A systems integrator fits end-of-line equipment into food and drinks warehouses. For one customer it needs a robotic pallet stretch-wrapping cell that takes loaded pallets from a roller line, wraps them without an attendant and passes them on. Loads are stacked cartons, often with a loose top layer, and must not shift while being wrapped. Film patterns change with the goods, so the film's height and path must be programmable. Reels are changed from the aisle, away from the line. The integrator will also hang its own heads on the robot at later sites.

It brings the robot's controller, the safety fence with its two-channel gate switch, and a floor duct for cables. The hall is dry but dusty, 5 to 40 °C, with a concrete slab that takes anchors, and works two shifts.

The maker builds packaging machinery, with its own machining, fabrication, coating and assembly, and outside suppliers of castings, forgings, mouldings, extrusions, gears, fluid power, drives and controls.

| Target or limit | Value |
|---|---|
| Cells a year | 20 |
| Pallet | 1200 × 800 mm, long side along the line |
| Pallet with load | up to 1500 kg |
| Height with pallet | 1.0 to 2.2 m |
| Rate, 2.2 m load, film half overlapped | 30 pallets/h |
| Film | 500 mm reels on 76 mm cores, stretched 0 to 200 % |
| Robot payload | 160 kg |
| Tool face | 250 mm across, twelve M12 on a 200 mm circle, 10 mm dowel |
| Gap in the existing line | 7720 mm, roller tops at 550 mm |
| Pallets waiting before wrapping | 2 |
| Floor plot for all standing parts | 10 × 4.2 m |
| Height under roof beams | 4.8 m |
| Mass without pallets | 6 t |
| Supply | 400 V three-phase, 25 kW |
| Standards | EN 415-6, ISO 10218-2, EN 60204-1 |

The designer's answer:

**Who turns: the load or the film**

A 2.2 m load needs about 20 turns: the 500 mm film climbs 1.7 m at 250 mm a turn, comes down again, and makes three turns at each end. If the robot circled a standing pallet, the cables to its film head would wind up 20 times. A wrist with cables through it allows about one and a half turns. So the pallet turns, and the robot only leads the film up and down.

Speed follows from the rate. At 20 rpm the turns take 60 s. Conveying adds 5 s, clearing and restoring the gap rollers 12 s, ramps 2 s, and I allow 10 s to start and weld the film. That makes 89 s, or 40 pallets/h. At 10 rpm it would be 24, too few.

At 20 rpm a pallet corner, 0.72 m from the axis, sees 2.09² × 0.72 = 3.15 m/s², a third of g. A loose top layer can slide at that, so a padded plate presses on the load and turns with it.

**Getting pallets across a turning deck**

The deck is 1330 mm long and its corners sweep a radius of 857 mm. The nearest line roller clears that by 13 mm. This leaves 215 mm open between the last line roller and the first deck roller, where a damaged bottom board can catch. A roller in each gap closes it, but stands inside the swept circle. An electric cylinder therefore sinks it 180 mm, to 10 mm below the deck plate, before the table may turn. A crossing pallet puts about 14.7 kN × 143/1200 = 1.75 kN on it, and the cylinder is rated at 2.5 kN.

The deck runs on a toothed slewing ring. Load and deck have about 320 kg·m², so reaching 20 rpm in 2 s takes 335 N·m. The 175 N·m gearmotor gives 175 × 138/19 = 1270 N·m. One motor roller, fed through a slip ring, drives the other 16 deck rollers by chain loops.

A photocell looks up through each gap, 695 mm from the table's axis and below the film's path. The table may start a wrap only when both gaps are clear, or it could tip a load still half on the line. Once it turns, the deck's corners pass over the photocells, so they count only before the start. Dust could blind a photocell, so each must also have seen the last pallet pass.

The outfeed and each of the infeed's two sections have a gearmotor and chain loops of their own. With one motor for the whole infeed, two waiting pallets could only move together, and the second couldn't come in later. A full pallet at 5 % rolling resistance needs 735 N × 0.04 m = 29 N·m; the motor gives 95. The desk's panel has no room for a sixth inverter, so a two-axis one runs both infeed motors.

The first pallet waits at a photocell 983 mm before the table's axis, clear of the deck's corners, so the step onto the deck is 983 + 600 = 1583 mm. The second waits on the section before, 1927 mm further back. The infeed is 3969 mm long.

**An arm that keeps its head upright**

The head always hangs vertically, so a six-axis arm would carry tilting drives it never uses. I take four axes. One parallelogram drives the forearm from a crank at the shoulder, and two rods with a triangle at the elbow keep the wrist level. Both large link drives stay on the waist, on one axis.

The film's upper edge lies 730 mm below the tool face and must reach 2750 mm. From a shoulder 1095 mm above the floor the wrist would be about 3 m away, against 2.48 m of usable link reach. A 1450 mm riser lifts the shoulder to 2545 mm. The film then reaches from 50 mm to 2.5 m above the rollers.

**What each arm axis must give**

- J1 turns the waist. The payload at 3.13 m makes 1570 kg·m², and the links perhaps as much again. The 4.8 kN·m rating gives about 1.5 rad/s². The motor offers 30 N·m × 204 = 6.1 kN·m and the reducer is rated at 4.9, so the reducer sets the limit.
- J2 swings the lower arm. The payload asks 1570 N × 1.22 m = 1.9 kN·m; with the links I estimate 5.7, against 7.0 rated.
- J3 swings the forearm. The payload asks 1570 N × 1.30 m = 2.0 kN·m; with forearm and wrist about 2.8, against 7.0.
- J4 turns the head. With its mass taken at 0.4 m it has 26 kg·m², which 450 N·m turns at 17 rad/s².

The front rod is worst placed at the forearm's upper limit, where its lever shrinks to 500 × sin 15° = 129 mm. With the head's centre 0.3 m off the flange axis, the rod takes 1570 × 0.56/0.129 = 6.8 kN from the head, or 5 MPa at the fixture holes in its 46 mm shank.

**Cast links, folded frames**

At 20 cells a year, sand casting suits the links. Lower arm, forearm and rear link are hollow curved boxes with their bosses cast on. They have 2° of draft, 4 mm of stock on machined faces, and core windows, which in lower arm and forearm also pass cables. Most are ductile iron. The forearm and wrist housing are aluminium A356. At the same walls an iron forearm would weigh about 115 kg more and add 1.4 kN·m to J2, taking it past its rating.

Elbow and wrist turn on paired taper bearings on 65 mm shafts of 42CrMo4. A locknut sets the preload, and lip seals keep out dust.

Riser, column, conveyor rails and desk are laser-cut, mostly folded S235 or DC01. This needs no tooling per part and lets the integrator change a section's length. Hollow shells also keep the mass down.

**The film head**

A welded post carries a frame of slotted aluminium section. Two rubber-covered rollers have a motor each, so their speed ratio sets the stretch. Each gives 9 N·m / 0.055 m = 164 N of film pull, and 4.3 m/s against the 1.5 m/s of a pallet corner. The reel sits on a mandrel open at the top. The arm swings to the aisle and the reel lifts off there.

**The press and its column**

Carriage, boom and press weigh about 200 kg, or 2.0 kN. The lift motor gives 240 N·m / 0.0635 m = 3.8 kN through a toothed belt. If the belt breaks, a catch drops into slots 160 mm apart. The pad travels from 785 to 3045 mm above the rollers. The plate has its own motor, because the film welder on its edge must stop facing the arm.

**Cables, assembly and service**

Six motor cables rise through the hollow of J1. Three branch off at the waist. The rest follow the links, tied close to each pivot's axis, and two pass through the wrist. A hanging loop feeds the press. The other drives and the sensors have cables down to the floor duct.

The desk stands at the infeed's far end, 5.1 m from J1. The film head reaches 3.13 + 0.78 = 3.9 m, and a desk beside the riser would lie within that. Its longer cables run in the duct, and the fence must part it from the arm.

The riser is anchored first, then pedestal, waist, shoulder drives, links and head. Table and column follow, the conveyors are aligned to the deck, and the desk comes last. The table motor comes off with its plate and pinion, but only with the table frame raised: its terminal box stands 59 mm above the floor, and the pinion must sink 193 mm to pass under the frame's beams. Four props come with the cell for this, cut from the legs' tube with a plate at each end. They are 150 mm high, which gives 59 + 150 = 209 mm. They must be bolted between the frame's feet and the floor before anyone reaches under it.

**Check against the brief**

- Pallet and 1500 kg: the size fits, on a deck 1330 mm long with 907 mm rollers. At 5 % resistance the deck's motor roller needs 22 N·m, against 16 rated and 35 peak, for 5 s a cycle. To be tested, once its supplier allows that overload and the slip ring's 12 A is shown to carry it; otherwise it needs a stronger roller.
- Load height: met, 0.79 to 2.5 m against 1.0 to 2.2.
- Load kept from shifting: not shown. The press force that holds a loose top layer without crushing cartons has to be worked out, then tested.
- Rate: 40/h by calculation; to be tested with real film.
- Film: reels up to about 185 mm across fit, the arm's program sets height and path, and the speed ratio covers 200 %. The pull is to be tested.
- Wrapping without an attendant: not met until a clamp holds the cut film tail for the next load.
- Payload: to be tested. J2 and J3 hold 160 kg within their ratings, but the wrist reducer must also bear a tilting moment of 1570 N × 0.3 m = 0.47 kN·m, which its supplier has to confirm. The film head uses about all of the 160 kg and must be weighed.
- Tool face: met, 250 mm across, twelve M12 on 200 mm, 10 mm dowel.
- Line: met, 7700 mm long in the 7720 mm gap, roller tops at 550 mm.
- Waiting pallets: met, also when they come singly. The infeed's sections are 2058 and 1911 mm long, and each holds one 1200 mm pallet and moves it on its own.
- Plot: met, 7.70 × 3.75 m of 10 × 4.2.
- Height: met, 4.19 m at the column and 4.35 m at the arm's highest, the forearm's rear end, under 4.8 m.
- Mass: 5.2 t estimated; to be weighed.
- Supply: not met without a power cap; not yet shown with one, and to be tested. While wrapping, with arm, table, press spin, stretch motors, three conveyor motors and 24 V supply all at full rating, the outputs total about 26 kW before losses. The arm's controller therefore caps its six drives, stretch motors included, at 13 kW together throughout the cycle. The rest gives 6.3 kW. With efficiencies taken at 85 and 80 %, the cell draws 13/0.85 + 6.3/0.8 = 23.2 kW. Only 7 % is left on assumed efficiencies, so the drives' data must confirm them before release.
- Standards and dust: the stop inputs and the 400 V cut-off have two channels and the pivots are sealed; to be tested. The 24 V drives hang on one contactor, and no contactor is read back, so the risk assessment must settle what to add.
- 5 to 40 °C and two shifts: open. The desk's heat at 40 °C and the life of reducers, bearings, belt and moving cables are still to be calculated.

Weak spots remain:

- The welder's face is 330 mm long, so the arm must gather the 500 mm film and lead it up over the press edge. How the cut tail is held for the next load is still to be proved. A powered clamp beside the welder must hold it from the cut through the next load's first turns. Its place, its drive and its signals through the slip ring have to be worked out, and its grip is to be tested.
- Reels over about 185 mm across don't pass the stretch roller. The buyer must say whether it uses larger ones; the roller would then have to move. A 180 mm reel lasts some 45 tall pallets at full stretch.
- The press runners stand 160 mm apart under a 1080 mm overhang, which magnifies their play nearly seven times. The plate's tilt must be calculated, and the runners set further apart if it is too much.
- The seats of guide rails and slewing ring aren't milled after welding, so they need shimming.
- No sensor sees the pallet on the deck, so its stop there is timed from the photocell at the infeed's end. It can stand 695 − 600 = 95 mm off centre before a gap photocell sees it. A sensor for this stop must be added before release.

The model you see next doesn't have the tail clamp, the sensor for the deck stop or the table frame's four props yet, and its release waits for all three and for the drives' data. The power cap is set at commissioning.

design.py (build123d, millimetres) builds the pieces and their assembly, and ends with product, the parts list, where each made piece names the folder of its shop programs. Part 1 of 5:

FILE: design.py
"""Pallet stretch-wrapping cell: a four-axis arm with a film head, a turning roller deck between two conveyors, a top press and a control desk."""

import contextlib
import functools
import math

from build123d import *


# ---------------------------------------------------------------- Sizes
# The origin lies on the floor under J1. In the arm's plane, w is the distance toward its left side (-y).
STOCK, DRAFT, FIXTURE_HOLE, STILT = 4, 2, 6.6, 28  # machining stock and draft of the castings, and the holes and legs that hold them for milling

# Riser and pedestal
FLOOR_PLATE, RISER_SIDE, RISER_TOP, RISER_HIGH = 1200, 716, 950, 1450
RISER_PLATE, RISER_WALL, ANCHOR_PITCH = 25, 10, 280
PEDESTAL_HIGH, PEDESTAL_DECK, PEDESTAL_FOOT, PEDESTAL_WALL = 620, 40, 35, 22
PEDESTAL_BOLTS = [(x, s * y) for x, y in ((-405, 405), (-335, 405), (410, 405), (410, 330)) for s in (1, -1)]

J1_ANGLE, LOWER_ANGLE, FORE_ANGLE = 3, 149, 240
LOWER_LIMITS, FORE_LIMITS = (46, 190), (170, 306)
SHOULDER_OUT, SHOULDER_HIGH = 390, 2545
LOWER_ARM, FOREARM, CRANK = 1220, 1300, 550
REAR_LEVER, REAR_ANGLE, FRONT_LEVER, FRONT_ANGLE = 520, 30, 500, 155
WRIST_OUT, WRIST_DOWN = 260, 140
LINK_W, REAR_ROD_W, FRONT_ROD_W = 45, 358, 135

# Waist and its three drives
J1_HIGH, J1_PILOT, J1_SPIGOT, J1_TUBE, J1_SEAL = 125, 200, 480, 130, 160
J1_FOOT_BOLTS, J1_CASE_BOLTS = (12, 340), (12, 546)  # count and circle
J1_MODULE, J1_PINION, J1_GEAR, J1_MOTOR_ANGLE, J1_MOTOR_PAD = 3, 22, 120, 45, 86
WAIST_FLOOR, WAIST_D, CHEEK_D, CHEEK_THICK = 58, 590, 430, 120
NEAR_CHEEK, FAR_CHEEK = 320, -280
RV_D, RV_PILOT, RV_OUTPUT, RV_SPIGOT, RV_FLANGE, RV_LONG = 395, 340, 290, 100, 40, 180
RV_CASE_BOLTS, RV_OUTPUT_BOLTS = (16, 368), (9, 230)
MOTOR_PLATE = 25
J1_RING, RV_RING, SERVO_RING = (516, 4), (327, 4), (114, 2)  # bore and cord of the O-rings that close the grease chambers
BIG_SERVO = dict(side=174, pilot=114.3, circle=200, bolt=12, flange=18, shaft=35, reach=79, key=(10, 3))
WRIST_SERVO = dict(side=100, pilot=80, circle=115, bolt=8, flange=12, shaft=19, reach=40, key=(6, 2.5))

# Link bodies, as rows: x along the link, y0 and y1 across it, w0 and w1 sideways
LOWER_ROWS = [(0, -125, 135, -70, -26), (110, -98, 185, -70, -15), (190, -74, 203, -84, 55), (270, -56, 202, -128, 128), (360, -46, 195, -149, 150),
              (520, -42, 190, -150, 151), (830, -42, 196, -150, 151), (1000, -54, 176, -150, 151), (1120, -72, 134, -149, 150), (1220, -82, 84, -148, 149)]
FORE_ROWS = [(-550, -44, 44, -30, 120), (-477, -74, 42, -31, 120), (-390, -122, 36, -44, 117), (-250, -216, 21, -72, 100), (-150, -242, 20, -85, 90),
             (-70, -245, 48, -88, 88), (0, -243, 62, -88, 88), (80, -239, 46, -88, 88), (165, -233, 6, -88, 88), (265, -228, -42, -86, 86),
             (365, -209, -49, -83, 83), (650, -140, 0, -77, 77), (1000, -36, 94, -71, 71), (1120, -2, 120, -70, 70), (1210, -8, 110, -70, 70), (1300, -50, 58, -70, 70)]
LINK_ROWS = [(0, -44, 40, -33, 33), (85, -138, -2, -33, 33), (200, -198, -68, -34, 34), (300, -204, -77, -35, 35), (780, -205, -75, -35, 35),
             (885, -202, -70, -35, 35), (985, -163, -43, -34, 34), (1095, -98, 2, -33, 33), (1220, -42, 42, -33, 33)]
CRANK_ROWS = [(0, -135, 125, 66, 110), (110, -175, 48, 62, 112), (235, -204, -40, 45, 118), (340, -178, -42, 5, 120), (430, -132, -8, -28, 120), (550, -46, 46, -30, 120)]
LOWER_HUB, LOWER_PARTING, FORE_PARTING, CRANK_PARTING, TRIANGLE_PARTING = -22, -48, 20, 86, 255
LOWER_WALL, FORE_WALL, LINK_WALL = 13, 13, 9

# Pivots: half the width of the eye, half the fork's gap, and the outer faces of the lug under the pin's head and of the other lug
ELBOW_EYE, ELBOW_GAP, ELBOW_LUGS = 95, 103, (155, 155)
WRIST_EYE, WRIST_GAP, WRIST_LUGS = 78, 86, (183, 150)
LINK_EYE, LINK_GAP, LINK_LUGS = 38, 44, (80, 80)
SEAL_ROOM = 12  # from an eye's face to its bearing
BIG_PIVOT = dict(d=65, D=100, B=23, land=75, sleeve=93, thread=(60, 2), nut=(80, 11), head=(134, 12), bolts=(4, 108))
LINK_PIVOT = dict(d=50, D=80, B=20, land=60, sleeve=58, thread=(45, 1.5), nut=(65, 10), head=(108, 10), bolts=(4, 84))
TRIANGLE_HUB, TRIANGLE_CONES = (164, 315), (176, 285)
ROD_D, ROD_EYE_D, ROD_EYE, ROD_OFF, ROD_HOST, ROD_CORE = 46, 98, 25, 33, 60, 28
ROD_PIVOT = dict(d=35, D=62, B=36, land=42, seal=55, spacer=15, thread=(30, 1.5), nut=(45, 7), bolts=(3, 79))

# Wrist drive and tool flange
J4_SEAT, J4_PILOT, J4_DEEP, J4_HOLLOW, J4_OFFSET, J4_MOTOR_PAD = -88, 230, 70, 56, 88, 8
J4_CASE_BOLTS, J4_OUTPUT_BOLTS = (12, 258), (8, 136)
FLANGE_D, FLANGE_THICK, FLANGE_CENTRE, FLANGE_BOLTS = 250, 22, 100, (12, 200)  # 250 robot flange: twelve M12 on 200, dowel 10

# Film head, from the middle of the tool flange
HEAD_PLATE, POST_HALF, POST_Y, POST_LOW, POST_WALL, POST_BACK = 15, 125, (-115, 50), -830, 3, 6
POST_BOX = [(140, -830), (275, -785), (275, -520)]
FRAME_Z, FRAME_PLATE, UPRIGHT = (-1320, -290), 10, 60
UPRIGHTS = [(-50, 140), (120, 140), (-210, 140), (-148, 140), (-210, 420), (235, 480)]
FRAME_OUTLINE = [(-240, 110, 5), (150, 110, 5), (270, 440, 30), (270, 560, 40), (190, 660, 50), (40, 660, 50), (-240, 470, 30)]
FRAME_BOLTS_Z = (-580, -760)
STRETCH_ROLLERS, IDLERS, REEL = [(80, 420), (140, 570)], [(-90, 380), (-50, 520)], (40, 272)
STRETCH_D, STRETCH_WALL, STRETCH_COVER, STRETCH_Z = 100, 4, 5, (-1270, -320)
FILM_WIDE, FILM_CORE, FILM_D, FILM_LOW = 500, 76, 180, -1230  # 500 film on a 76 core
GATE_ROOT, GATE_ANGLE, GATE_LONG, GATE_THICK, GATE_Z, GATE_BAR = (-125, -50), 140, 385, 8, (-795, -490), 108
GATE_POST, GATE_POST_Z, GATE_BRACKETS_Z = 60, (-1330, -310), (-1020, -390)
FILM_GUIDE_AT, FILM_GUIDE_D, FILM_GUIDE_Z = (520, 25), 110, (-1120, -225)
GUARD_U, GUARD_V, GUARD_HIGH, GUARDS_Z = (495, 625), (88, 142), 280, (-1140, -530)

# Conveyors
TABLE_X, LINE_Y, LINE_HIGH = -1915, 1660, 550
ROLLER_D, ROLLER_PITCH, AXLE_D = 80, 147, 20
LONG_SECTION, SHORT_SECTION = 14, 13  # rollers
RAIL_Y, RAIL_THICK, RAIL_LOW, NEAR_RAIL_TOP, FAR_RAIL_TOP, RAIL_FLANGE, RAIL_BOLT_Y = 560, 6, 400, 540, 600, 50, 529
GUARD_Y, CHAIN_Y, SPROCKET_R = 484, (498, 526), 32
# Each section: where it starts, its rollers, and from its start the legs
SECTIONS = [(-6720, LONG_SECTION, (370, 1027), None, 1840), (-4662, SHORT_SECTION, (535, 1588), (340, 1590), 1764), (-1078, LONG_SECTION, (535, 1588), (595, 1620), 873)]
LEG_WIDE, LEG_Z, LEG_CAP, LEG_SOLE = 110, (112, 392), 8, 15
GUIDE_LONG, GUIDE_SECTION, GUIDE_Y, GUIDE_ROD, HOLDER = 1860, (15, 40), 465, (16, 215), (50, 30, 45)
LINE_MOTOR_Y, LINE_MOTOR_Z = 440, 285
INFEED_DRIVEN = 8  # the motor of an infeed section hangs between this roller and the next, counted from 0

# Turntable, from the floor under its axis
DECK_ROLLERS, DECK_PITCH, DECK_ROLLER_D, DECK_HALF = 17, 78, 60, 665
DECK_WEBS, DECK_CHAIN_Y, DECK_SPROCKET_R, DECK_RAIL, DECK_PLATE = (-536, 470), (-484, -510), 24, 4, 12
TABLE_LEGS, TABLE_TUBE, TABLE_FRAME_Z, TABLE_PLATE, TABLE_FOOT = (550, 380), (80, 120, 4), (184, 304), 20, 12
RING_MODULE, RING_TEETH, TABLE_PINION, TABLE_MOTOR_ANGLE, RING_HIGH = 6, 138, 19, 30, 56
RING_INNER_BOLTS, RING_OUTER_BOLTS, SLIP_RING_BOLTS = (12, 698), (12, 785), (3, 104)
GAP_X, GAP_HALF, GAP_STROKE, GAP_CRADLE_Z = 775, 455, 180, 455

# Column and press, from the floor under the table's axis
COLUMN_HALF, COLUMN_FACE, COLUMN_BACK, COLUMN_BEVEL, COLUMN_Z = 200, 1080, 1400, 120, (25, 4090)
COLUMN_WALL, COLUMN_FRONT, COLUMN_CAP = 6, 12, 10
GUIDEWAY_X, GUIDEWAY_Z, GUIDEWAY_PITCH, RUNNER_HIGH, RUNNERS_Z = 150, (1205, 4085), 160, 45, (3605, 3765)
LIFT_DOWN, LIFT_UP = 2250, 10
BELT_X, BELT_WIDE, BELT_THICK, PULLEY_Y, PULLEY_R, PULLEYS_Z = -30, 100, 5, 1126, 61, (800, 4122)
CARRIAGE_HALF, CARRIAGE_THICK, CARRIAGE_Z = 204, 16, (3450, 4080)
BOOM_Z, BOOM_TIP, BOOM_WALL, BOOM_FLOOR = (3930, 4085), -175, 6, 10
COVER_HALF, COVER_FRONT, COVER_Z = 152, 940, (935, 1015)
PRESS_HALF, PRESS_TOP, PRESS_THICK, PRESS_PAD, PRESS_NOTCH = (600, 510), 3690, 10, 95, ((150, 285), -340)
SPREADER, SPREADER_THICK = (440, 110), 20
WELDER_X, WELDER_Y, WELDER_Z, WELDER_STROKE, WELDER_ARM = 90, -140, 3820, (-22, 40), 10

# Desk, from the floor under its front left corner
DESK_AT, DESK_WIDE, DESK_DEEP, PLINTH, DESK_FRONT_TOP, DESK_SLOPE = (-6600, -490), 1470, 355, 190, 1005, 30  # out of the arm's reach
DESK_SHEET, DOOR_DEEP, DOOR_TOP, UNIT_DEEP = 2, 22, 968, 72
SCREEN_AT, SCREEN = (422, 215), (310, 250)
BUTTON_FIRST, BUTTON_PITCH, BUTTON_ROW, BUTTONS = 644, 120, 122, 5
LOOM_X, LOOM_Z = range(198, 1300, 135), 630  # the ties of the desk's wiring

# Connector box, from the pedestal's underside
BOX_DEEP, BOX_Y, BOX_Z, BOX_SHEET = 160, (-390, 110), (90, 575), 3
BOARD, STANDOFF = (96, 80, 1.6), 10

# ---------------------------------------------------------------- Materials and colours
STEEL, SHEET, IRON, CAST_ALU = "mild steel S235", "steel DC01", "ductile iron", "aluminium A356"
ALLOY, C45, GEAR_STEEL, ALU, PROFILE = "alloy steel 42CrMo4", "steel C45", "case-hardening steel 16MnCr5", "aluminium 6061-T6", "aluminium 6063-T6"
YELLOW, CHARCOAL, GREY, DARK_GREY = "#e3c712 paint", "#363635 paint", "#8b8b8a paint", "#5c5c5b paint"
WHITE, PALE, BLACK, RED, BLACKENED, ZINC = "#dcdcda paint", "#c6c6c4 paint", "#262626 paint", "#b80d18 plastic", "blackened steel", "zinc steel"

X, Y, Z = Vector(1, 0, 0), Vector(0, 1, 0), Vector(0, 0, 1)
FLIP = Rot(180, 0, 0)
PITCH = {3: 0.5, 4: 0.7, 5: 0.8, 6: 1, 8: 1.25, 10: 1.5, 12: 1.75, 16: 2, 20: 2.5}
CLEAR = {3: 3.4, 4: 4.5, 5: 5.5, 6: 6.6, 8: 9, 10: 11, 12: 13.5, 16: 17.5, 20: 22}
CAP_HEAD = {3: 5.5, 4: 7, 5: 8.5, 6: 10, 8: 13, 10: 16, 12: 18, 16: 24, 20: 30}
CUT, KEY_PLAY, BACKLASH = Mode.SUBTRACT, 0.3, 0.2
TIGHT, CUP_TIGHT, RUBBER_TIGHT, PLUG_TIGHT = 0.02, 0.06, 0.3, 1.2  # interference of bearing cones, their cups, seals and grommets, and solid rubber plugs
SLIDING, PILOT_PLAY, WIDE_PILOT_PLAY = 0.02, 0.08, 0.15  # bores for bought shafts and pilots are this much over size

# ---------------------------------------------------------------- The list of pieces
PIECES, MAKERS, FEATURES, _open = {}, {}, {}, [[]]


def piece(name, **facts):
    """Enters a function in the list of pieces. What it drills, taps, bores and faces is kept in FEATURES for the machine programs."""
    def enter(make):
        @functools.cache
        @functools.wraps(make)
        def built():
            _open.append(FEATURES.setdefault(name, []))
            part = make()
            _open.pop()
            return part
        built.title, PIECES[name], MAKERS[name] = name, facts, built
        return built
    return enter


def made(name, material, finish, **facts):
    return piece(name, folder=name.lower().replace(" ", "_"), material=material, finish=finish, **facts)


def bought(name, sold_as, finish, grams, material="steel", **facts):
    return piece(name, bought=sold_as, finish=finish, grams=grams, material=material, **facts)


# ---------------------------------------------------------------- Places and patterns
def polar(length, angle, z=0):
    return Vector(length * math.cos(math.radians(angle)), length * math.sin(math.radians(angle)), z)


def circle_of(count, d, z=0, about=(0, 0), start=None):
    """A bolt circle that straddles the x axis."""
    return [Vector(*about) + polar(d / 2, (180 / count if start is None else start) + k * 360 / count, z) for k in range(count)]


def grid(xs, ys, zs):
    many = lambda v: v if hasattr(v, "__iter__") else [v]
    return [Vector(x, y, z) for x in many(xs) for y in many(ys) for z in many(zs)]


def both(half, about=0):
    return about - half, about + half


def carried(place, points):
    return [(place * Pos(p)).position for p in points]


def facing(point, out):
    return Location(Plane(origin=point, z_dir=out))


# ---------------------------------------------------------------- Features, which act on the part that is being built
def outline(corners):
    """A face from its corners (x, y), or (x, y, radius) for a rounded one."""
    points, turns = [Vector(c[0], c[1]) for c in corners], []
    for k, p in enumerate(points):
        r = corners[k][2] if len(corners[k]) > 2 else 0
        a, b = (points[k - 1] - p).normalized(), (points[(k + 1) % len(points)] - p).normalized()
        half = math.acos(max(-1, min(1, a.dot(b)))) / 2
        turns.append([p + a * (r / math.tan(half)), p + (a + b).normalized() * (r / math.sin(half) - r), p + b * (r / math.tan(half))] if r else [p])
    edges = []
    for last, turn in zip(turns[-1:] + turns, turns):
        if (turn[0] - last[-1]).length > 1e-6:
            edges.append(Edge.make_line(last[-1], turn[0]))
        if len(turn) > 1:
            edges.append(Edge.make_three_point_arc(*turn))
    return Face(Wire(edges))


def pad(corners, z0, z1, on=Plane.XY, mode=Mode.ADD):
    extrude(on.offset(z0) * outline(corners), amount=z1 - z0, dir=on.z_dir, mode=mode)


def oblong(xs, ys, r=0):
    return [(xs[0], ys[0], r), (xs[1], ys[0], r), (xs[1], ys[1], r), (xs[0], ys[1], r)]


def octagon(xs, ys, cut, r=0):
    (a, b), (c, d) = xs, ys
    return [(x, y, r) for x, y in ((a + cut, c), (b - cut, c), (b, c + cut), (b, d - cut), (b - cut, d), (a + cut, d), (a, d - cut), (a, c + cut))]


def block(xs, ys, zs, r=0, mode=Mode.ADD):
    pad(oblong(xs, ys, r), *sorted(zs), mode=mode)


def discs(points, out, d, length, mode=Mode.ADD):
    """Cylinders that stand on the points."""
    with Locations(*[facing(p, out) for p in points]):
        Cylinder(d / 2, length, align=(Align.CENTER, Align.CENTER, Align.MIN), mode=mode)


def disc(d, z0, z1, at=(0, 0), mode=Mode.ADD):
    discs([Vector(*at) + Z * min(z0, z1)], Z, d, abs(z1 - z0), mode)


def turned(profile, at=(0, 0), mode=Mode.ADD):
    """A revolve about an upright axis, from corners (diameter, z) or (diameter, z, radius)."""
    section = Pos(Vector(*at)) * (Plane.XZ * outline([(c[0] / 2, *c[1:]) for c in profile]))
    revolve(section, Axis(Vector(*at), Z), mode=mode)
    _open[-1].append(dict(kind="profile", corners=profile))


def bush(inner, outer, z0, z1, edge=0.5):
    turned([(inner, z0), (outer - 2 * edge, z0), (outer, z0 + edge), (outer, z1 - edge), (outer - 2 * edge, z1), (inner, z1)])


def boss(at, d, z0, z1, parting, r=4):
    """A cast boss, with draft both ways from the parting."""
    less = lambda z: d - 2 * abs(z - parting) * math.tan(math.radians(DRAFT))
    waist = [(d, parting)] if z0 + 2 * r < parting < z1 - 2 * r else []
    turned([(0, z0), (less(z0), z0, r), *waist, (less(z1), z1, r), (0, z1)], at)


def drafted(corners, z0, z1, parting, mode=Mode.ADD):
    """A cast slab, with draft both ways from the parting."""
    face = Pos(0, 0, parting) * outline(corners)
    for z in (z0, z1):
        if z != parting:
            extrude(face if face.normal_at().Z * (z - parting) > 0 else -face, amount=abs(z - parting), taper=DRAFT, mode=mode)


def folded(line, t, z0, z1, on=Plane.XY):
    """Sheet that is folded along a line of corners; its thickness lies to the left of the line."""
    r = t if t < 4 else 1.5 * t
    points = [Vector(*p) for p in line]
    ways = [(b - a).normalized() for a, b in zip(points, points[1:])]
    right, left = [], []
    for p, a, b in zip(points, ways[:1] + ways, ways + ways[-1:]):
        q, turn = p + Z.cross(a + b) * (t / (1 + a.dot(b))), a.cross(b).Z
        radii = (0, 0) if abs(turn) < 1e-9 else (r + t, r) if turn > 0 else (r, r + t)
        right.append((p.X, p.Y, radii[0]))
        left.append((q.X, q.Y, radii[1]))
    pad(right + left[::-1], z0, z1, on)


def row_at(rows, x):
    """The row at x, on curves that pass through the given rows and never overshoot them."""
    rates = [[(v - u) / (b[0] - a[0]) for u, v in zip(a, b)] for a, b in zip(rows, rows[1:])]
    slopes = [rates[0], *([2 * p * q / (p + q) if p * q > 0 else 0 for p, q in zip(a, b)] for a, b in zip(rates, rates[1:])), rates[-1]]
    k = max([0] + [i for i in range(len(rows) - 1) if rows[i][0] <= x])
    h = rows[k + 1][0] - rows[k][0]
    t = (x - rows[k][0]) / h
    return [(1 + 2 * t) * (1 - t) ** 2 * a + t * (1 - t) ** 2 * h * p + t * t * (3 - 2 * t) * b + t * t * (t - 1) * h * q
            for a, b, p, q in zip(rows[k], rows[k + 1], slopes[k], slopes[k + 1])]


def link_body(rows, parting, r, wall=0, span=None, mode=Mode.ADD):
    """A cast box section lofted through rows, drafted from the parting; with a wall, the room inside it."""
    x0, x1 = span or (rows[0][0], rows[-1][0])
    count, sections = max(round((x1 - x0) / 55), 10), []
    for k in range(count + 1):
        x = x0 + (x1 - x0) * k / count
        here, on = row_at(rows, x), row_at(rows, x + 1)
        y0, y1, z0, z1 = (here[i] + wall * math.hypot(1, on[i] - here[i]) * (1 if i % 2 else -1) for i in range(1, 5))
        low, high = ((parting - z0) * math.tan(math.radians(DRAFT)), (z1 - parting) * math.tan(math.radians(DRAFT)))
        corners = [(y0 + low, z0, r), (y1 - low, z0, r), (y1, parting), (y1 - high, z1, r), (y0 + high, z1, r), (y0, parting)]
        sections.append(Plane.YZ.offset(x) * outline([c for c in corners if len(c) > 2 or not wall]))
    loft(sections, mode=mode)


def gear(module, teeth, z0, z1):
    """An involute spur gear of 20 degrees, with a tooth on +x."""
    pitch, angle = module * teeth / 2, math.radians(20)
    base, root, tip = pitch * math.cos(angle), pitch - 1.25 * module, pitch + module
    involute = lambda a: math.tan(a) - a
    half = lambda r: math.degrees((math.pi * module / 2 - BACKLASH) / (2 * pitch) + involute(angle) - involute(math.acos(min(base / r, 1))))
    start, step, edges = max(base, root), 360 / teeth, []
    blend = 0.48 * module * (base > root)  # the fillet that a hob leaves in a pinion's roots
    spread = half(start) + math.degrees(blend / root)
    radii = [start + (tip - start) * f for f in (0, 0.12, 0.35, 0.65, 1)]
    for k in range(teeth):
        rising, falling = ([polar(r, k * step + s * half(r)) for r in radii] for s in (-1, 1))
        for flank in (rising, falling):
            edges.append(Edge.make_spline(flank) if teeth < 60 else Edge.make_three_point_arc(flank[0], flank[2], flank[4]))
        foot = [polar(root, a) for a in (k * step - spread, k * step + spread, (k + 1) * step - spread)]
        edges += [Edge.make_line(rising[-1], falling[-1]), Edge.make_line(foot[1], foot[2])]
        for s, flank, low in ((-1, rising, foot[0]), (1, falling, foot[1])) if blend else ():
            high, middle = polar(root + blend, k * step + s * half(start)), polar(root + 0.3 * blend, k * step + s * (0.7 * half(start) + 0.3 * spread))
            edges += [Edge.make_line(flank[0], high), Edge.make_three_point_arc(high, middle, low)]
    extrude(Pos(0, 0, z0) * Face(Wire(edges)), amount=z1 - z0, dir=Z)


def machined(kind, points, out, profile, **sizes):
    """Takes a tool's profile (diameter, z) out at each point of a face that looks along out."""
    tool = Solid.revolve(Plane.XZ * outline([(d / 2, z) for d, z in profile]), 360, Axis.Z)
    with Locations(*[facing(p, out) for p in points]):
        add(tool, mode=CUT)
    _open[-1].append(dict(kind=kind, points=[Vector(p) for p in points], out=Vector(out), **sizes))


def drill(points, out, d, depth, sink=None, cone=None, ream=False, blind=False):
    """Drilled holes; sink is a counterbore (diameter, depth), cone a countersink's diameter."""
    mouth = [(sink[0], 0), (sink[0], -sink[1]), (d, -sink[1])] if sink else [(cone, 0), (d, (d - cone) / 2)] if cone else [(d, 0)]
    machined("drill", points, out, [(0, 0), *mouth, (d, -depth), (0, -depth - 0.3 * d * blind)], d=d, depth=depth, sink=sink, cone=cone, ream=ream, blind=blind)


def tap(points, out, m, depth, blind=True):
    """Tapped holes; a blind one is drilled three pitches deeper."""
    core, deep = round(m - PITCH[m], 1), depth + 3 * PITCH[m]
    floor = [(core, -depth), (core, -deep), (0, -deep - 0.3 * core)] if blind else [(0, -depth)]
    machined("tap", points, out, [(0, 0), (m, 0), (m, -depth), *floor], d=core, m=m, thread=depth, depth=deep if blind else depth, blind=blind)


def bore(point, out, d, depth, cast=0, fit=True):
    """A milled or bored seat; cast is the hole that is there before."""
    machined("bore", [point], out, [(0, 0), (d, 0), (d, -depth), (0, -depth)], d=d, depth=depth, cast=cast, fit=fit)


def spot_face(points, out, d, cast=0, high=STOCK + 1):
    """Mills the stock off a boss, down to the points."""
    machined("face", points, out, [(0, high), (d, high), (d, 0), (0, 0)], d=d, depth=high, cast=cast)


def fixture_holes(points, out=Z):
    """Through holes by which a large piece is screwed to the machine's table"""
    discs([Vector(p) - out * 1000 for p in points], out, FIXTURE_HOLE, 2000, CUT)
    _open[-1].append(dict(kind="fixture", points=[Vector(p) for p in points], out=out, d=FIXTURE_HOLE))


def stilts(points, top):
    """Cast-on legs on which a casting stands while its underside is milled; they are milled off afterwards."""
    for p in points:
        disc(STILT, p.Z - 5, top, (p.X, p.Y))


def head_room(m):
    return CAP_HEAD[m] + 2, m + 1


# ---------------------------------------------------------------- Standard parts
# Cap screws are of class 12.9. Every screw and set screw on what moves or shakes goes in with thread locker.
@functools.cache
def screw(m, length, standard="ISO4762"):
    kind = {"ISO4762": "Cap screw", "ISO7380": "Button screw", "ISO10642": "Countersunk screw"}[standard]

    @piece(f"{kind} M{m}x{length}", bought=f"{standard} M{m}x{length}", finish=ZINC)
    def make_screw():
        head = {"ISO4762": [(m, 0), (CAP_HEAD[m], 0), (CAP_HEAD[m], m)], "ISO7380": [(m, 0), (1.75 * m, 0), (1.6 * m, 0.22 * m), (0.8 * m, 0.55 * m)],
                "ISO10642": [(m, -0.62 * m), (2.24 * m, 0)]}[standard]
        top = head[-1][1]
        with BuildPart() as p:
            turned([(0, -length), (m, -length), *head, (0, top)])
            with BuildSketch(Plane.XY.offset(top)):
                RegularPolygon(0.36 * m, 6)
            extrude(amount=-0.4 * m, mode=CUT)
        return p.part
    return make_screw


@functools.cache
def nut(m):
    flats, high = {4: (7, 3.2), 6: (10, 5.2), 8: (13, 6.8), 10: (16, 8.4), 12: (18, 10.8), 20: (30, 18)}[m]

    @piece(f"Nut M{m}", bought=f"ISO4032 M{m}", finish=ZINC)
    def make_nut():
        with BuildPart() as p:
            with BuildSketch():
                RegularPolygon(flats / 2, 6, major_radius=False)
                Circle(m / 2, mode=CUT)
            extrude(amount=high)
        return p.part
    return make_nut


@piece("Dowel 10x20", bought="ISO2338 10x20")
def make_dowel():
    with BuildPart() as p:
        bush(0, 10.01, 0, 20)
    return p.part


def taper_bearing(code, sizes, grams, rows=1):
    """Cone and cup of a tapered roller bearing; the cone's back face is at z = 0."""
    d, D, B = sizes["d"], sizes["D"], sizes["B"]
    mean, sold_as = (d + D) / 2, f"tapered roller bearing {code}, {d} x {D} x {B}"
    race = [(mean + 6, 0), (mean, -B)] if rows == 1 else [(mean, 0), (mean + 6, -B / 2), (mean, -B)]

    @bought(f"Bearing {code[:5]} cone", sold_as, "steel", round(0.65 * grams))
    def make_cone():
        with BuildPart() as p:
            turned([(d, 0), *race, (d, -B)])
        return p.part

    @bought(f"Bearing {code[:5]} cup", sold_as, "steel", round(0.35 * grams))
    def make_cup():
        with BuildPart() as p:
            turned([(D, 0), *((a + 0.06, z) for a, z in race), (D, -B)])
        return p.part
    return make_cone, make_cup


def lip_seal(d, D, B):
    @bought(f"Lip seal {d}", f"radial shaft seal DIN 3760 A {d} x {D} x {B} NBR", "black rubber", round((D * D - d * d) * B / 900), "rubber NBR")
    def make_lip_seal():
        with BuildPart() as p:
            rim, lip = D + RUBBER_TIGHT, d - RUBBER_TIGHT
            turned([(d + 3, 0), (rim, 0), (rim, -B), (D - 3, -B), (D - 3, -2), (d + 6, -2), (d + 4, 1 - B), (lip, 1 - B), (lip, 2 - B)])
        return p.part
    return make_lip_seal


def lock_nut(sizes):
    (m, pitch), (outer, high) = sizes["thread"], sizes["nut"]
    thread = {"male": False, "d": m, "pitch": pitch, "from": [0, 0, 0], "to": [0, 0, high]}

    @bought(f"Locknut KM{m // 5}", f"self-locking shaft nut KM{m // 5} M{m}x{pitch}", BLACKENED, round((outer ** 2 - m * m) * high / 180), threads=[thread])
    def make_lock_nut():
        with BuildPart() as p:
            bush(m, outer, 0, high, 1)
            with PolarLocations(outer / 2, 4):
                Box(5, 6, 3 * high, mode=CUT)
        return p.part
    return make_lock_nut


def keyed_shaft(d, key, z0, z1, at=(0, 0), play=0, mode=Mode.ADD):
    """A shaft end with its DIN 6885 key toward +x; with play over the key, the bore that takes it."""
    disc(d + SLIDING if play else d, z0, z1, at, mode)
    ends = (z0, z1) if play else (z0 + 4, z1 - 10)
    block((at[0], at[0] + d / 2 + key[1] + play), both(key[0] / 2, at[1]), ends, mode=mode)


SET_SCREW_LONG, SET_SCREW_ANGLES, SET_SCREW_EDGE = {5: 5, 6: 6, 8: 10}, (90, 180), 7


@functools.cache
def set_screw(m):
    @piece(f"Set screw M{m}x{SET_SCREW_LONG[m]}", bought=f"ISO4026 M{m}x{SET_SCREW_LONG[m]}", finish=ZINC)
    def make_set_screw():
        with BuildPart() as p:
            disc(m, -SET_SCREW_LONG[m], 0)
            with BuildSketch():
                RegularPolygon(m / 4, 6, major_radius=False)
            extrude(amount=-0.4 * m, mode=CUT)
        return p.part
    return make_set_screw


def set_screw_holes(outer, d, z, m):
    """Two set screws hold a hub on its shaft of diameter d."""
    for angle in SET_SCREW_ANGLES:
        tap([polar(outer / 2, angle, z)], polar(1, angle), m, (outer - d) / 2 + 2, blind=False)


def motor_pinion(module, teeth, face, d, key, hub):
    """Teeth from z = 0, then a hub (diameter, length over all) for the keyed shaft."""
    gear(module, teeth, 0, face)
    disc(hub[0], face, hub[1])
    keyed_shaft(d, key, 0, hub[1], play=KEY_PLAY, mode=CUT)
    set_screw_holes(hub[0], d, hub[1] - SET_SCREW_EDGE, 8)


@functools.cache
def o_ring(bore, cord):
    """It lies in a groove under z = 0, and is squeezed by a fifth."""
    @bought(f"O-ring {bore:.0f}", f"O-ring {bore:.0f} x {cord} NBR", "black rubber", math.ceil(bore * cord * cord / 330), "rubber NBR")
    def make_o_ring():
        with BuildPart() as p:
            with Locations((0, 0, -0.4 * cord)):
                Torus((bore + cord) / 2, cord / 2)
        return p.part
    return make_o_ring


def ring_groove(bore, cord, z):
    """The groove for an O-ring, from the inside outward, as corners of a profile."""
    inner, outer, floor = bore + 0.4, bore + 2.75 * cord, z - 0.8 * cord
    return [(inner, z), (inner, floor), (outer, floor), (outer, z)]


def servo_seat(face, depth, cast):
    """The bore for a large motor's pilot, with a step for the O-ring round it."""
    outer, floor = ring_groove(*SERVO_RING, 0)[2]
    bore(face, Z, BIG_SERVO["pilot"] + PILOT_PLAY, depth, cast=cast)
    bore(face, Z, outer, -floor, cast=BIG_SERVO["pilot"], fit=False)


def grommet(name, sold_as, half, long, wall):
    """A flanged lining for a hole or slot of that half width and half length; the flange stands on z = 0."""
    @bought(name, sold_as, "black rubber", 25, "rubber NBR")
    def make_grommet():
        with BuildPart() as p:
            for more, zs, mode in ((RUBBER_TIGHT / 2, (-wall - 1, 0), Mode.ADD), (4, (0, 1.5), Mode.ADD), (-2, (-wall - 1, 1.5), CUT)):
                if long > half:
                    block(both(half + more), both(long + more), zs, half + more - 1, mode)
                else:
                    disc(2 * (half + more), *zs, mode=mode)
        return p.part
    return make_grommet


def servo(name, sold_as, sizes, length, kg, cap=RED):
    """Stator, rotor and encoder of a braked servo motor. The flange face is at z = 0, the shaft points down, the M23 socket toward +x."""
    half, body = sizes["side"] / 2, round(0.84 * length)

    @bought(f"{name} stator", sold_as, BLACK, round(720 * kg))
    def make_stator():
        with BuildPart() as p:
            pad(octagon(both(half), both(half), 0.1 * half), 0, sizes["flange"])
            pad(octagon(both(half), both(half), 0.6 * half, 4), sizes["flange"], body)
            bush(0, sizes["pilot"] - 0.04, -4, 0)
            discs([(half, 0, 0.45 * body)], X, 26, 18)
            disc(sizes["shaft"] + 0.06, -4, body, mode=CUT)
            disc(half + 1, 24, body - 24, mode=CUT)
            drill(circle_of(4, sizes["circle"], sizes["flange"]), Z, CLEAR[sizes["bolt"]], sizes["flange"])
        return p.part

    @bought(f"{name} rotor", sold_as, "steel", round(250 * kg))
    def make_rotor():
        with BuildPart() as p:
            keyed_shaft(sizes["shaft"], sizes["key"], -sizes["reach"], 0)
            disc(sizes["shaft"], 0, body - 1)
            disc(half, 24.1, body - 24.1)
        return p.part

    @bought(f"{name} encoder", sold_as, cap, round(30 * kg), "plastic")
    def make_encoder():
        with BuildPart() as p:
            pad(octagon(both(0.84 * half), both(0.84 * half), 0.48 * half, 0.3 * half), body, length)
            fillet(p.edges().group_by(Axis.Z)[-1], 0.1 * half)
        return p.part
    make_stator.socket = Vector(half + 18, 0, 0.45 * body), X
    return make_stator, make_rotor, make_encoder


# ---------------------------------------------------------------- Riser and pedestal
@made("Floor plate", STEEL, CHARCOAL)
def make_floor_plate():
    row = [k * ANCHOR_PITCH for k in range(-2, 3)]
    with BuildPart() as p:
        block(both(FLOOR_PLATE / 2), both(FLOOR_PLATE / 2), (0, RISER_PLATE), 10)
        discs([q for q in grid(row, row, 0) if max(abs(q.X), abs(q.Y)) == row[-1]], Z, 26, RISER_PLATE, CUT)
        disc(400, 0, RISER_PLATE, mode=CUT)  # grout hole
    return p.part


@made("Riser shell", STEEL, CHARCOAL)
def make_riser_shell():
    half = RISER_SIDE / 2
    with BuildPart() as p:
        folded([(0, -half), (half, -half), (half, half), (0, half)], RISER_WALL, 0, RISER_HIGH - 2 * RISER_PLATE)
    return p.part


@made("Riser top", STEEL, CHARCOAL)
def make_riser_top():
    with BuildPart() as p:
        block(both(RISER_TOP / 2), both(RISER_TOP / 2), (0, RISER_PLATE), 10)
        disc(60, 0, RISER_PLATE, (250, 250), CUT)  # vent
        tap([(x, y, RISER_PLATE) for x, y in PEDESTAL_BOLTS], Z, 20, RISER_PLATE, blind=False)
    return p.part


PEDESTAL_BACK, PEDESTAL_STILTS = 372, grid(-170, both(240), PEDESTAL_HIGH)
BOX_BOLTS = grid(PEDESTAL_BACK, (-340, 60), (BOX_Z[0] - 20, BOX_Z[1] + 20))
BOX_PORT, BOX_PORT_D = Vector(PEDESTAL_BACK, 0, 145), 90
make_port_grommet = grommet("Port grommet", "cable grommet for a 90 hole, NBR", BOX_PORT_D / 2, 0, PEDESTAL_WALL)


@made("Pedestal", IRON, CHARCOAL)
def make_pedestal():
    with BuildPart() as p:
        add(pedestal_casting())
        spot_face(grid((-370, 370), both(370), 0), -Z, 215)
        spot_face([(0, 0, PEDESTAL_HIGH)], Z, 470, cast=J1_PILOT - 2 * STOCK)
        bore((0, 0, PEDESTAL_HIGH), Z, J1_PILOT + WIDE_PILOT_PLAY, 10, cast=J1_PILOT - 2 * STOCK)
        spot_face([(333, -60, PEDESTAL_HIGH + 45)], Z, 110)
        spot_face(PEDESTAL_STILTS, Z, STILT + 6, high=50)
        drill([(x, y, 0) for x, y in PEDESTAL_BOLTS], -Z, CLEAR[20], PEDESTAL_FOOT)
        fixture_holes(grid((-262, 425), (-170, -60, 60, 170), 0))
        drill(circle_of(*J1_FOOT_BOLTS, PEDESTAL_HIGH), Z, CLEAR[16], PEDESTAL_DECK)
        tap(BOX_BOLTS, X, 8, 14)
        tie_holes("Pedestal")
    return p.part


@functools.cache
def pedestal_casting():
    """Two channel legs and a deck, open from side to side."""
    top, wall, sole = PEDESTAL_HIGH - 3, PEDESTAL_WALL, 3
    front = [(20, -442, -255, 372), (130, -428, -305, 335), (280, -402, -295, 308), (450, -362, -250, 297), (520, -345, -170, 295), (top, -322, -150, 295)]
    with BuildPart() as p:
        loft([Pos(0, 0, z) * outline([(x0, 55 - y, 30), (x0 + 45, -y, 30), (x1, -y, 8), (x1, wall - y, 8), (x0 + 55, wall - y, 12), (x0 + wall, 63 - y, 12),
                                      (x0 + wall, y - 63, 12), (x0 + 55, y - wall, 12), (x1, y - wall, 8), (x1, y, 8), (x0 + 45, y, 30), (x0, y - 55, 30)])
              for z, x0, x1, y in front], ruled=True)
        back = PEDESTAL_BACK
        pad([(160, -440, 8), (back, -440, 20), (back, 440, 20), (160, 440, 8), (160, 440 - wall, 8), (back - wall, 440 - wall, 12),
             (back - wall, wall - 440, 12), (160, wall - 440, 8)], 20, top)
        pad([(-310, -235), (-270, -290), (60, -290, 120), (165, -430), (back - 10, -430), (back - 10, 430), (165, 430), (60, 290, 120), (-270, 290), (-310, 235)],
            PEDESTAL_HIGH - PEDESTAL_DECK, top)
        for s in (1, -1):  # aprons over the window, lifting pads on the deck
            pad([(-230, s * 293), (58, s * 293, 120), (166, s * 436), (184, s * 424), (68, s * 271, 140), (-230, s * 271)], 515, top - 1)
            block((-318, -235), both(42, s * 238), (top - 20, top + (42 if s > 0 else 8)), 10)
            block((265, 362), both(45, s * 300), (top - 20, top + 22), 10)
        block((298, 368), both(40, -60), (top - 20, PEDESTAL_HIGH + 45 + STOCK), 10)
        block((-450, -250), both(445), (sole, PEDESTAL_FOOT), 25)
        block((150, 445), both(445), (sole, PEDESTAL_FOOT), 25)
        for q in grid((-370, 370), both(370), 0):
            block(both(70, q.X), both(70, q.Y), (-STOCK, 10), 22)
        stilts(PEDESTAL_STILTS, PEDESTAL_HIGH + 45 + STOCK)
        disc(460, top - 5, PEDESTAL_HIGH + STOCK)
        disc(J1_PILOT - 2 * STOCK, 500, 700, mode=CUT)
        discs([BOX_PORT], -X, BOX_PORT_D, 2 * wall, CUT)
    return p.part


# ---------------------------------------------------------------- Waist and main drives
WAIST_LEVEL = RISER_HIGH + PEDESTAL_HIGH + J1_HIGH
SHOULDER = Vector(-SHOULDER_OUT, SHOULDER_HIGH)
ELBOW = SHOULDER + polar(LOWER_ARM, LOWER_ANGLE)
WRIST = ELBOW + polar(FOREARM, FORE_ANGLE)
TAIL, REAR, FRONT = polar(-CRANK, FORE_ANGLE), polar(REAR_LEVER, REAR_ANGLE), polar(FRONT_LEVER, FRONT_ANGLE)
J1_MOTOR = polar(J1_MODULE * (J1_PINION + J1_GEAR) / 2, J1_MOTOR_ANGLE)
NEAR_OUTPUT, FAR_OUTPUT = NEAR_CHEEK - MOTOR_PLATE - RV_LONG, FAR_CHEEK + MOTOR_PLATE + RV_LONG
AXIS_ON_WAIST = Vector(SHOULDER.X, 0, SHOULDER.Y - WAIST_LEVEL)
ROD_ON_WAIST = AXIS_ON_WAIST + Vector(REAR.X, ROD_OFF - REAR_ROD_W, REAR.Y)
CHAMBER_HOLES = [(x, y, WAIST_FLOOR) for x, y in ((150, -80), (60, -150), (-100, 130))]  # fixture holes that are plugged after milling
WAIST_STILTS = grid(SHOULDER.X, (CHEEK_THICK - 25 - NEAR_CHEEK, 25 - CHEEK_THICK - FAR_CHEEK), AXIS_ON_WAIST.Z + CHEEK_D / 2 + 0.5)


def gate_pad(rod):
    """The top of a rod's boss, where the sprue is milled off."""
    return rod + Vector(0, ROD_HOST / 2, 57)


@functools.cache
def waist_casting():
    """A floor with the gear chamber under it, two cheeks, and a windowed frame that carries the rear rod."""
    x, z, rod = AXIS_ON_WAIST.X, AXIS_ON_WAIST.Z, ROD_ON_WAIST
    with BuildPart() as p:
        disc(WAIST_D, -STOCK, WAIST_FLOOR)
        pad([(-545, -165, 15), (-330, -275, 40), (-60, -275), (-60, 250), (-340, 250, 30), (-400, 20, 60)], 22, WAIST_FLOOR)
        block(both(92, J1_MOTOR.X), both(92, J1_MOTOR.Y), (6, J1_MOTOR_PAD + STOCK), 25)
        pad([(x - 150, z - 140), (-322, 16, 30), (142, 6, 12), (136, 315, 12), (92, 330, 20), (rod.X + 48, rod.Z - 10), (rod.X - 48, rod.Z + 10),
             (-38, 515, 30), (-210, 530, 200), (x, z + 205)], NEAR_CHEEK - 52, NEAR_CHEEK - 2, Plane.XZ)
        pad([(-150, 110, 20), (12, 95, 20), (0, 395, 20), (-162, 425, 20)], NEAR_CHEEK - 60, NEAR_CHEEK, Plane.XZ, CUT)
        pad([(x - 150, z - 140), (-322, 16, 30), (-40, 16), (-40, 70, 20), (x + 195, z + 70)], FAR_CHEEK + 20, FAR_CHEEK + 70, Plane.XZ)
        for w0, w1 in ((NEAR_CHEEK - CHEEK_THICK + 4, NEAR_CHEEK - 40), (FAR_CHEEK + 60, FAR_CHEEK + CHEEK_THICK - 4)):  # ribs under the cheeks
            pad([(-330, 40), (-290, 40), (-290, 200), (-330, 200)], w0, w1, Plane.XZ)
        discs([rod - Y * STOCK], Y, 112, ROD_HOST + 2 * STOCK)
        for w, out in ((NEAR_CHEEK, -Y), (FAR_CHEEK, Y)):
            face = AXIS_ON_WAIST - Y * w
            discs([face], -out, CHEEK_D, CHEEK_THICK)
            discs([face], -out, RV_D - 5, MOTOR_PLATE + RV_FLANGE - STOCK, CUT)
            discs([face], -out, RV_PILOT - 2 * STOCK, CHEEK_THICK, CUT)
        discs([gate_pad(rod) - Z * 20], Z, 46, 20 + STOCK)
        discs([rod - Y * STOCK], Y, ROD_CORE, ROD_HOST + 2 * STOCK, CUT)
        stilts(WAIST_STILTS, gate_pad(rod).Z + STOCK)
        disc(J1_MODULE * J1_GEAR + 24, -STOCK, 36, mode=CUT)
        disc(J1_TUBE + 10, 0, WAIST_FLOOR, mode=CUT)
        disc(84, -STOCK, 100, J1_MOTOR, CUT)
    return p.part


def rod_seat(face, out, sunk=0):
    """The bore and the two faces that take a levelling rod's pin."""
    spot_face([face], out, 118)
    spot_face([face - out * ROD_HOST], -out, 70 if sunk else 118, high=sunk or STOCK + 1)
    bore(face, out, ROD_PIVOT["d"] + 0.05, ROD_HOST + 1, cast=ROD_CORE - 6)


@made("Waist", IRON, YELLOW)
def make_waist():
    with BuildPart() as p:
        add(waist_casting())
        spot_face([(0, 0, 0)], -Z, WAIST_D + 6, cast=380)
        bore((0, 0, 0), -Z, J1_SPIGOT + WIDE_PILOT_PLAY, 6, cast=380)
        tap(circle_of(*J1_CASE_BOLTS, start=0), -Z, 12, 24)
        bore((0, 0, WAIST_FLOOR), Z, J1_SEAL, 14, cast=J1_TUBE + 10)
        spot_face([J1_MOTOR + Z * J1_MOTOR_PAD], Z, 250, cast=80)
        servo_seat(J1_MOTOR + Z * J1_MOTOR_PAD, 6, 84)
        tap(circle_of(4, BIG_SERVO["circle"], J1_MOTOR_PAD, J1_MOTOR), Z, 12, 24)
        for w, out in ((NEAR_CHEEK, -Y), (FAR_CHEEK, Y)):
            face, deep = AXIS_ON_WAIST - Y * w, MOTOR_PLATE + RV_FLANGE
            bore(face, out, RV_D + 3, deep, cast=RV_D - 5, fit=False)
            spot_face([face - out * deep], out, RV_D - 30, cast=RV_PILOT - 2 * STOCK)
            bore(face - out * deep, out, RV_PILOT + WIDE_PILOT_PLAY, CHEEK_THICK - deep, cast=RV_PILOT - 2 * STOCK)
            tap([face - out * deep + Vector(q.X, 0, q.Y) for q in circle_of(*RV_CASE_BOLTS)], out, 12, 24)
        rod_seat(ROD_ON_WAIST, -Y)
        spot_face([gate_pad(ROD_ON_WAIST)], Z, 52)
        spot_face(WAIST_STILTS, Z, STILT + 6, high=107)
        fixture_holes([(-370, -100, 0), (-370, 100, 0), *CHAMBER_HOLES, (-460, -120, 0)])
        fixture_holes([(x, 0, z) for x, z in ((90, 270), (-20, 470), (-140, 480), (100, 130), (-130, 135), (-100, 135), (-130, 170), (-130, 205))], -Y)
        tie_holes("Waist")
    return p.part


@bought("Sealing plug", "ribbed sealing plug for a 6.6 hole, NBR", YELLOW, 1, "rubber NBR")
def make_sealing_plug():
    with BuildPart() as p:
        turned([(0, 1.5), (10, 1.5), (10, 0), (FIXTURE_HOLE + PLUG_TIGHT, 0), (FIXTURE_HOLE + PLUG_TIGHT, -10), (5, -12), (0, -12)])
    return p.part


J1_REDUCER = "hollow cycloidal reducer RV-500C, 37.34:1 from its centre gear, 4900 N m, with main bearings and seals"


@bought("J1 reducer carrier", J1_REDUCER, CHARCOAL, 88000)
def make_j1_carrier():
    with BuildPart() as p:
        turned([(J1_TUBE - 14, -6), (J1_PILOT - 2, -6), (J1_PILOT - 0.04, -5), (J1_PILOT - 0.04, 0), (440, 0), (440, 15), (400, 15), (400, 120),
                (J1_TUBE, 120), (J1_TUBE, J1_HIGH + WAIST_FLOOR - 2), (J1_TUBE - 2, J1_HIGH + WAIST_FLOOR), (J1_TUBE - 14, J1_HIGH + WAIST_FLOOR, 4)])
        tap(circle_of(*J1_FOOT_BOLTS), -Z, 16, 30)
    return p.part


@bought("J1 reducer case", J1_REDUCER, CHARCOAL, 58000)
def make_j1_case():
    with BuildPart() as p:
        turned([(400.1, 15.1), (490, 15.1), (490, J1_HIGH - 40), (570, J1_HIGH - 40), (570, J1_HIGH), *ring_groove(*J1_RING, J1_HIGH)[::-1],
                (J1_SPIGOT - 0.06, J1_HIGH), (J1_SPIGOT - 0.06, J1_HIGH + 4), (J1_SPIGOT - 2, J1_HIGH + 5), (160, J1_HIGH + 5), (160, 120.1), (400.1, 120.1)])
        drill(circle_of(*J1_CASE_BOLTS, J1_HIGH, start=0), Z, CLEAR[12], 40)
    return p.part


@bought("J1 reducer centre gear", J1_REDUCER, "steel", 12000)
def make_j1_centre_gear():
    with BuildPart() as p:
        gear(J1_MODULE, J1_GEAR, J1_HIGH + 8, J1_HIGH + 32)
        disc(159.9, 120.1, J1_HIGH + 8)
        disc(J1_TUBE + 0.1, 100, 200, mode=CUT)
    return p.part


J1_PINION_SIZES = dict(module=J1_MODULE, teeth=J1_PINION, face=28, d=BIG_SERVO["shaft"], key=BIG_SERVO["key"], hub=(56, 62))


@made("J1 pinion", GEAR_STEEL, "steel")
def make_j1_pinion():
    with BuildPart() as p:
        motor_pinion(**J1_PINION_SIZES)
    return p.part


RV = "cycloidal reducer RV-700N, 203.5:1, 7000 N m, with main bearings, seals and input gear"
RV_SCREW_SUNK, RV_INPUT_GRIP = 24, (BIG_SERVO["shaft"], -12, 8)


@bought("Shoulder reducer case", RV, YELLOW, 38000)
def make_rv_case():
    """The motor's side is at z = 0, the output below."""
    with BuildPart() as p:
        turned([(RV_OUTPUT - 20, 0), *ring_groove(*RV_RING, 0), (RV_D, 0), (RV_D, -RV_FLANGE), (RV_PILOT - 0.06, -RV_FLANGE),
                (RV_PILOT - 0.06, -110), (RV_PILOT - 6, -114), (RV_PILOT - 6, 19 - RV_LONG), (RV_PILOT - 14, 15 - RV_LONG),
                (RV_OUTPUT + 0.1, 15 - RV_LONG), (RV_OUTPUT + 0.1, -3.9), (RV_OUTPUT - 20, -3.9)])
        drill(circle_of(*RV_CASE_BOLTS), Z, CLEAR[12], RV_FLANGE)
    return p.part


@bought("Shoulder reducer output", RV, YELLOW, 61000)
def make_rv_output():
    with BuildPart() as p:
        turned([(0, -140.1), (56.1, -140.1), (56.1, -4), (RV_OUTPUT, -4), (RV_OUTPUT, -RV_LONG), (RV_SPIGOT - 0.04, -RV_LONG), (RV_SPIGOT - 0.04, -RV_LONG - 5),
                (RV_SPIGOT - 2, -RV_LONG - 6), (0, -RV_LONG - 6)])
        drill(circle_of(*RV_OUTPUT_BOLTS, -4), Z, CLEAR[16], RV_LONG - 4, sink=(26, RV_SCREW_SUNK - 4))
    return p.part


@bought("Shoulder reducer input gear", RV, "steel", 2000)
def make_rv_input():
    with BuildPart() as p:
        bush(0, 56, -140, -2)
        keyed_shaft(BIG_SERVO["shaft"], BIG_SERVO["key"], MOTOR_PLATE - BIG_SERVO["reach"] - 2, 0, play=KEY_PLAY, mode=CUT)
        set_screw_holes(56, *RV_INPUT_GRIP)
    return p.part


@made("Motor plate", STEEL, YELLOW)
def make_motor_plate():
    with BuildPart() as p:
        disc(RV_D + 2, 0, MOTOR_PLATE)
        disc(BIG_SERVO["pilot"] - 4, 0, MOTOR_PLATE, mode=CUT)
        servo_seat(Z * MOTOR_PLATE, MOTOR_PLATE, BIG_SERVO["pilot"] - 4)
        drill(circle_of(*RV_CASE_BOLTS, MOTOR_PLATE), Z, CLEAR[12], MOTOR_PLATE, sink=head_room(12))
        fixture_holes(circle_of(4, RV_CASE_BOLTS[1], start=0))
        tap(circle_of(4, BIG_SERVO["circle"], MOTOR_PLATE), Z, 12, 15)  # blind: the grease chamber lies behind
    return p.part


J1_SERVO = servo("J1 motor", "AC servo motor 400 V 5.5 kW 30 N m 4600 rpm, 24 V brake, absolute encoder", BIG_SERVO, 300, 34)
ARM_SERVO = servo("Shoulder motor", "AC servo motor 400 V 5.5 kW 40 N m 4600 rpm, 24 V brake, absolute encoder", BIG_SERVO, 260, 32)
J4_SERVO = servo("Wrist motor", "AC servo motor 400 V 1.5 kW 7 N m 4000 rpm, 24 V brake, absolute encoder", WRIST_SERVO, 195, 7)


# ---------------------------------------------------------------- Links
def eye_seats(x, half, pivot, cast=0):
    """Seats for two bearings and their seals, with a shoulder between."""
    deep = SEAL_ROOM + pivot["B"]
    for out in (Z, -Z):
        face = X * x + out * half
        spot_face([face], out, pivot["D"] + (96 if half == ELBOW_EYE else 52), cast=cast)
        bore(face, out, pivot["D"] - CUP_TIGHT, deep, cast=cast)


def fork_seats(centre, out, gap, lugs, pivot, d):
    """Faces and bores of a fork's lugs; the pin's head is screwed to the lug that lies toward out."""
    for way, lug in zip((out, -out), lugs):
        spot_face([centre + way * lug], way, d + 6, cast=pivot["land"] - 24)
        bore(centre + way * lug, way, pivot["land"], lug - gap + 1, cast=pivot["land"] - 24)
    tap(carried(facing(centre + out * lugs[0], out), circle_of(*pivot["bolts"])), out, 8, 16)


def output_seat(w, out):
    """Where a link is bolted to its reducer."""
    spot_face([Z * w], out, 346)
    bore(Z * w, out, RV_SPIGOT + PILOT_PLAY, 8)
    tap(circle_of(*RV_OUTPUT_BOLTS, w), out, 16, 28)


def bore_core(at, d, half, parting, about=0):
    """A round core, with a print at each end."""
    with BuildPart() as p:
        boss(at, d, *both(half + 40, about), parting)
    return p.part


def core_windows(rows, places, size, reach):
    """Oval windows in the far wall, through which the core is held and the cables pass."""
    for x in places:
        _, y0, y1, w0, _ = row_at(rows, x)
        drafted(oblong(both(size[0] / 2, x), both(size[1] / 2, round((y0 + y1) / 2)), size[1] / 2 - 2), reach, round(w0) + 28, round(w0) + 28)


LOWER_WINDOWS, FORE_WINDOWS, LINK_WINDOWS = (480, 780), (-200, 170, 500, 830), (250, 480, 680, 900)
ELBOW_SLOT = [(1010, -130, 20), (1360, -130, 20), (1360, 250, 20), (830, 250, 20), (1030, 30, 60)]


@functools.cache
def lower_arm_skin():
    with BuildPart() as p:
        link_body(LOWER_ROWS, LOWER_PARTING, 18)
        boss((0, 0), 320, FAR_OUTPUT - STOCK, LOWER_HUB, LOWER_PARTING)
        boss((LOWER_ARM, 0), 196, -ELBOW_LUGS[0] - STOCK, ELBOW_LUGS[1] + STOCK, LOWER_PARTING)
    return p.part


@functools.cache
def lower_arm_cores():
    with BuildPart() as room:
        link_body(LOWER_ROWS, LOWER_PARTING, 10, LOWER_WALL, (150, 1070))
        core_windows(LOWER_ROWS, LOWER_WINDOWS, (150, 100), -215)
        drafted(oblong((165, 275), (20, 110), 30), -25, 200, -25)
        drafted(ELBOW_SLOT, -ELBOW_GAP, ELBOW_GAP, LOWER_PARTING)
        add(bore_core((LOWER_ARM, 0), BIG_PIVOT["land"] - 2 * STOCK, ELBOW_LUGS[0], LOWER_PARTING))
    return (room.part,)

@made("Lower arm", IRON, YELLOW)
def make_lower_arm():
    with BuildPart() as p:
        add(lower_arm_skin())
        add(lower_arm_cores(), mode=CUT)
        output_seat(FAR_OUTPUT, -Z)
        fork_seats(X * LOWER_ARM, -Z, ELBOW_GAP, ELBOW_LUGS, BIG_PIVOT, 196)
        fixture_holes(grid(LOWER_WINDOWS, (45, 110), 0))
        tie_holes("Lower arm", faced=True)
    return p.part


@functools.cache
def forearm_skin():
    with BuildPart() as p:
        link_body(FORE_ROWS, FORE_PARTING, 16)
        boss((0, 0), 190, *both(ELBOW_EYE + STOCK), FORE_PARTING)
        boss((FOREARM, 0), 146, *both(WRIST_EYE + STOCK), FORE_PARTING)
        boss((-CRANK, 0), 120, *both(LINK_LUGS[0] + STOCK, LINK_W), FORE_PARTING)
    return p.part


@functools.cache
def forearm_cores():
    with BuildPart() as room:
        link_body(FORE_ROWS, FORE_PARTING, 8, FORE_WALL, (-420, 1255))
        disc(150, -150, 150, mode=CUT)
        disc(136, -150, 150, (FOREARM, 0), CUT)
        core_windows(FORE_ROWS, FORE_WINDOWS, (120, 56), -150)
    with BuildPart() as fork:
        drafted([(-660, -130, 15), (-470, -130, 15), (-470, 0, 40), (-435, 90, 15), (-660, 90, 15)], *both(LINK_GAP, LINK_W), FORE_PARTING)
        add(bore_core((-CRANK, 0), LINK_PIVOT["land"] - 2 * STOCK, LINK_LUGS[0], FORE_PARTING, LINK_W))
    return room.part, fork.part, bore_core((0, 0), 90, ELBOW_EYE, FORE_PARTING), bore_core((FOREARM, 0), 90, WRIST_EYE, FORE_PARTING)


@made("Forearm", CAST_ALU, YELLOW)
def make_forearm():
    with BuildPart() as p:
        add(forearm_skin())
        add(forearm_cores(), mode=CUT)
        eye_seats(0, ELBOW_EYE, BIG_PIVOT, cast=80)
        eye_seats(FOREARM, WRIST_EYE, BIG_PIVOT, cast=80)
        fork_seats(Vector(-CRANK, 0, LINK_W), Z, LINK_GAP, LINK_LUGS, LINK_PIVOT, 120)
        fixture_holes([(x, round(sum(row_at(FORE_ROWS, x)[1:3]) / 2), 0) for x in FORE_WINDOWS])
        tie_holes("Forearm", faced=True)
    return p.part


@functools.cache
def crank_skin():
    with BuildPart() as p:
        link_body(CRANK_ROWS, CRANK_PARTING, 12)
        boss((0, 0), 304, 62, NEAR_OUTPUT + STOCK, CRANK_PARTING)
        boss((CRANK, 0), 120, *both(LINK_LUGS[0] + STOCK, LINK_W), CRANK_PARTING)
        drafted([(-100, 90, 10), (40, 110, 10), (-50, 200, 18), (-100, 180, 18)], 78, 108, CRANK_PARTING)  # stop lug
    return p.part


@functools.cache
def crank_cores():
    with BuildPart() as fork:
        drafted([(455, -170, 15), (660, -170, 15), (660, 100, 15), (415, 100, 15), (465, -20, 40)], LINK_W - LINK_GAP, LINK_W + LINK_GAP, CRANK_PARTING)
        link_body(CRANK_ROWS, CRANK_PARTING, 6, 20, (215, 480))
        add(bore_core((CRANK, 0), LINK_PIVOT["land"] - 2 * STOCK, LINK_LUGS[0], CRANK_PARTING, LINK_W))
    return (fork.part,)


@made("Crank", IRON, YELLOW)
def make_crank():
    with BuildPart() as p:
        add(crank_skin())
        add(crank_cores(), mode=CUT)
        output_seat(NEAR_OUTPUT, Z)
        fixture_holes([(160, -150, 0), (190, -50, 0), (-70, 172, 0), (250, -175, 0)])
        fork_seats(Vector(CRANK, 0, LINK_W), Z, LINK_GAP, LINK_LUGS, LINK_PIVOT, 120)
    return p.part


@functools.cache
def rear_link_skin():
    with BuildPart() as p:
        link_body(LINK_ROWS, 0, 12)
        for x in (0, LOWER_ARM):
            boss((x, 0), 120, *both(LINK_EYE + STOCK), 0)
        drafted(oblong((560, 590), (-208, -73), 6), -38, 38, 0)  # band round the middle
    return p.part
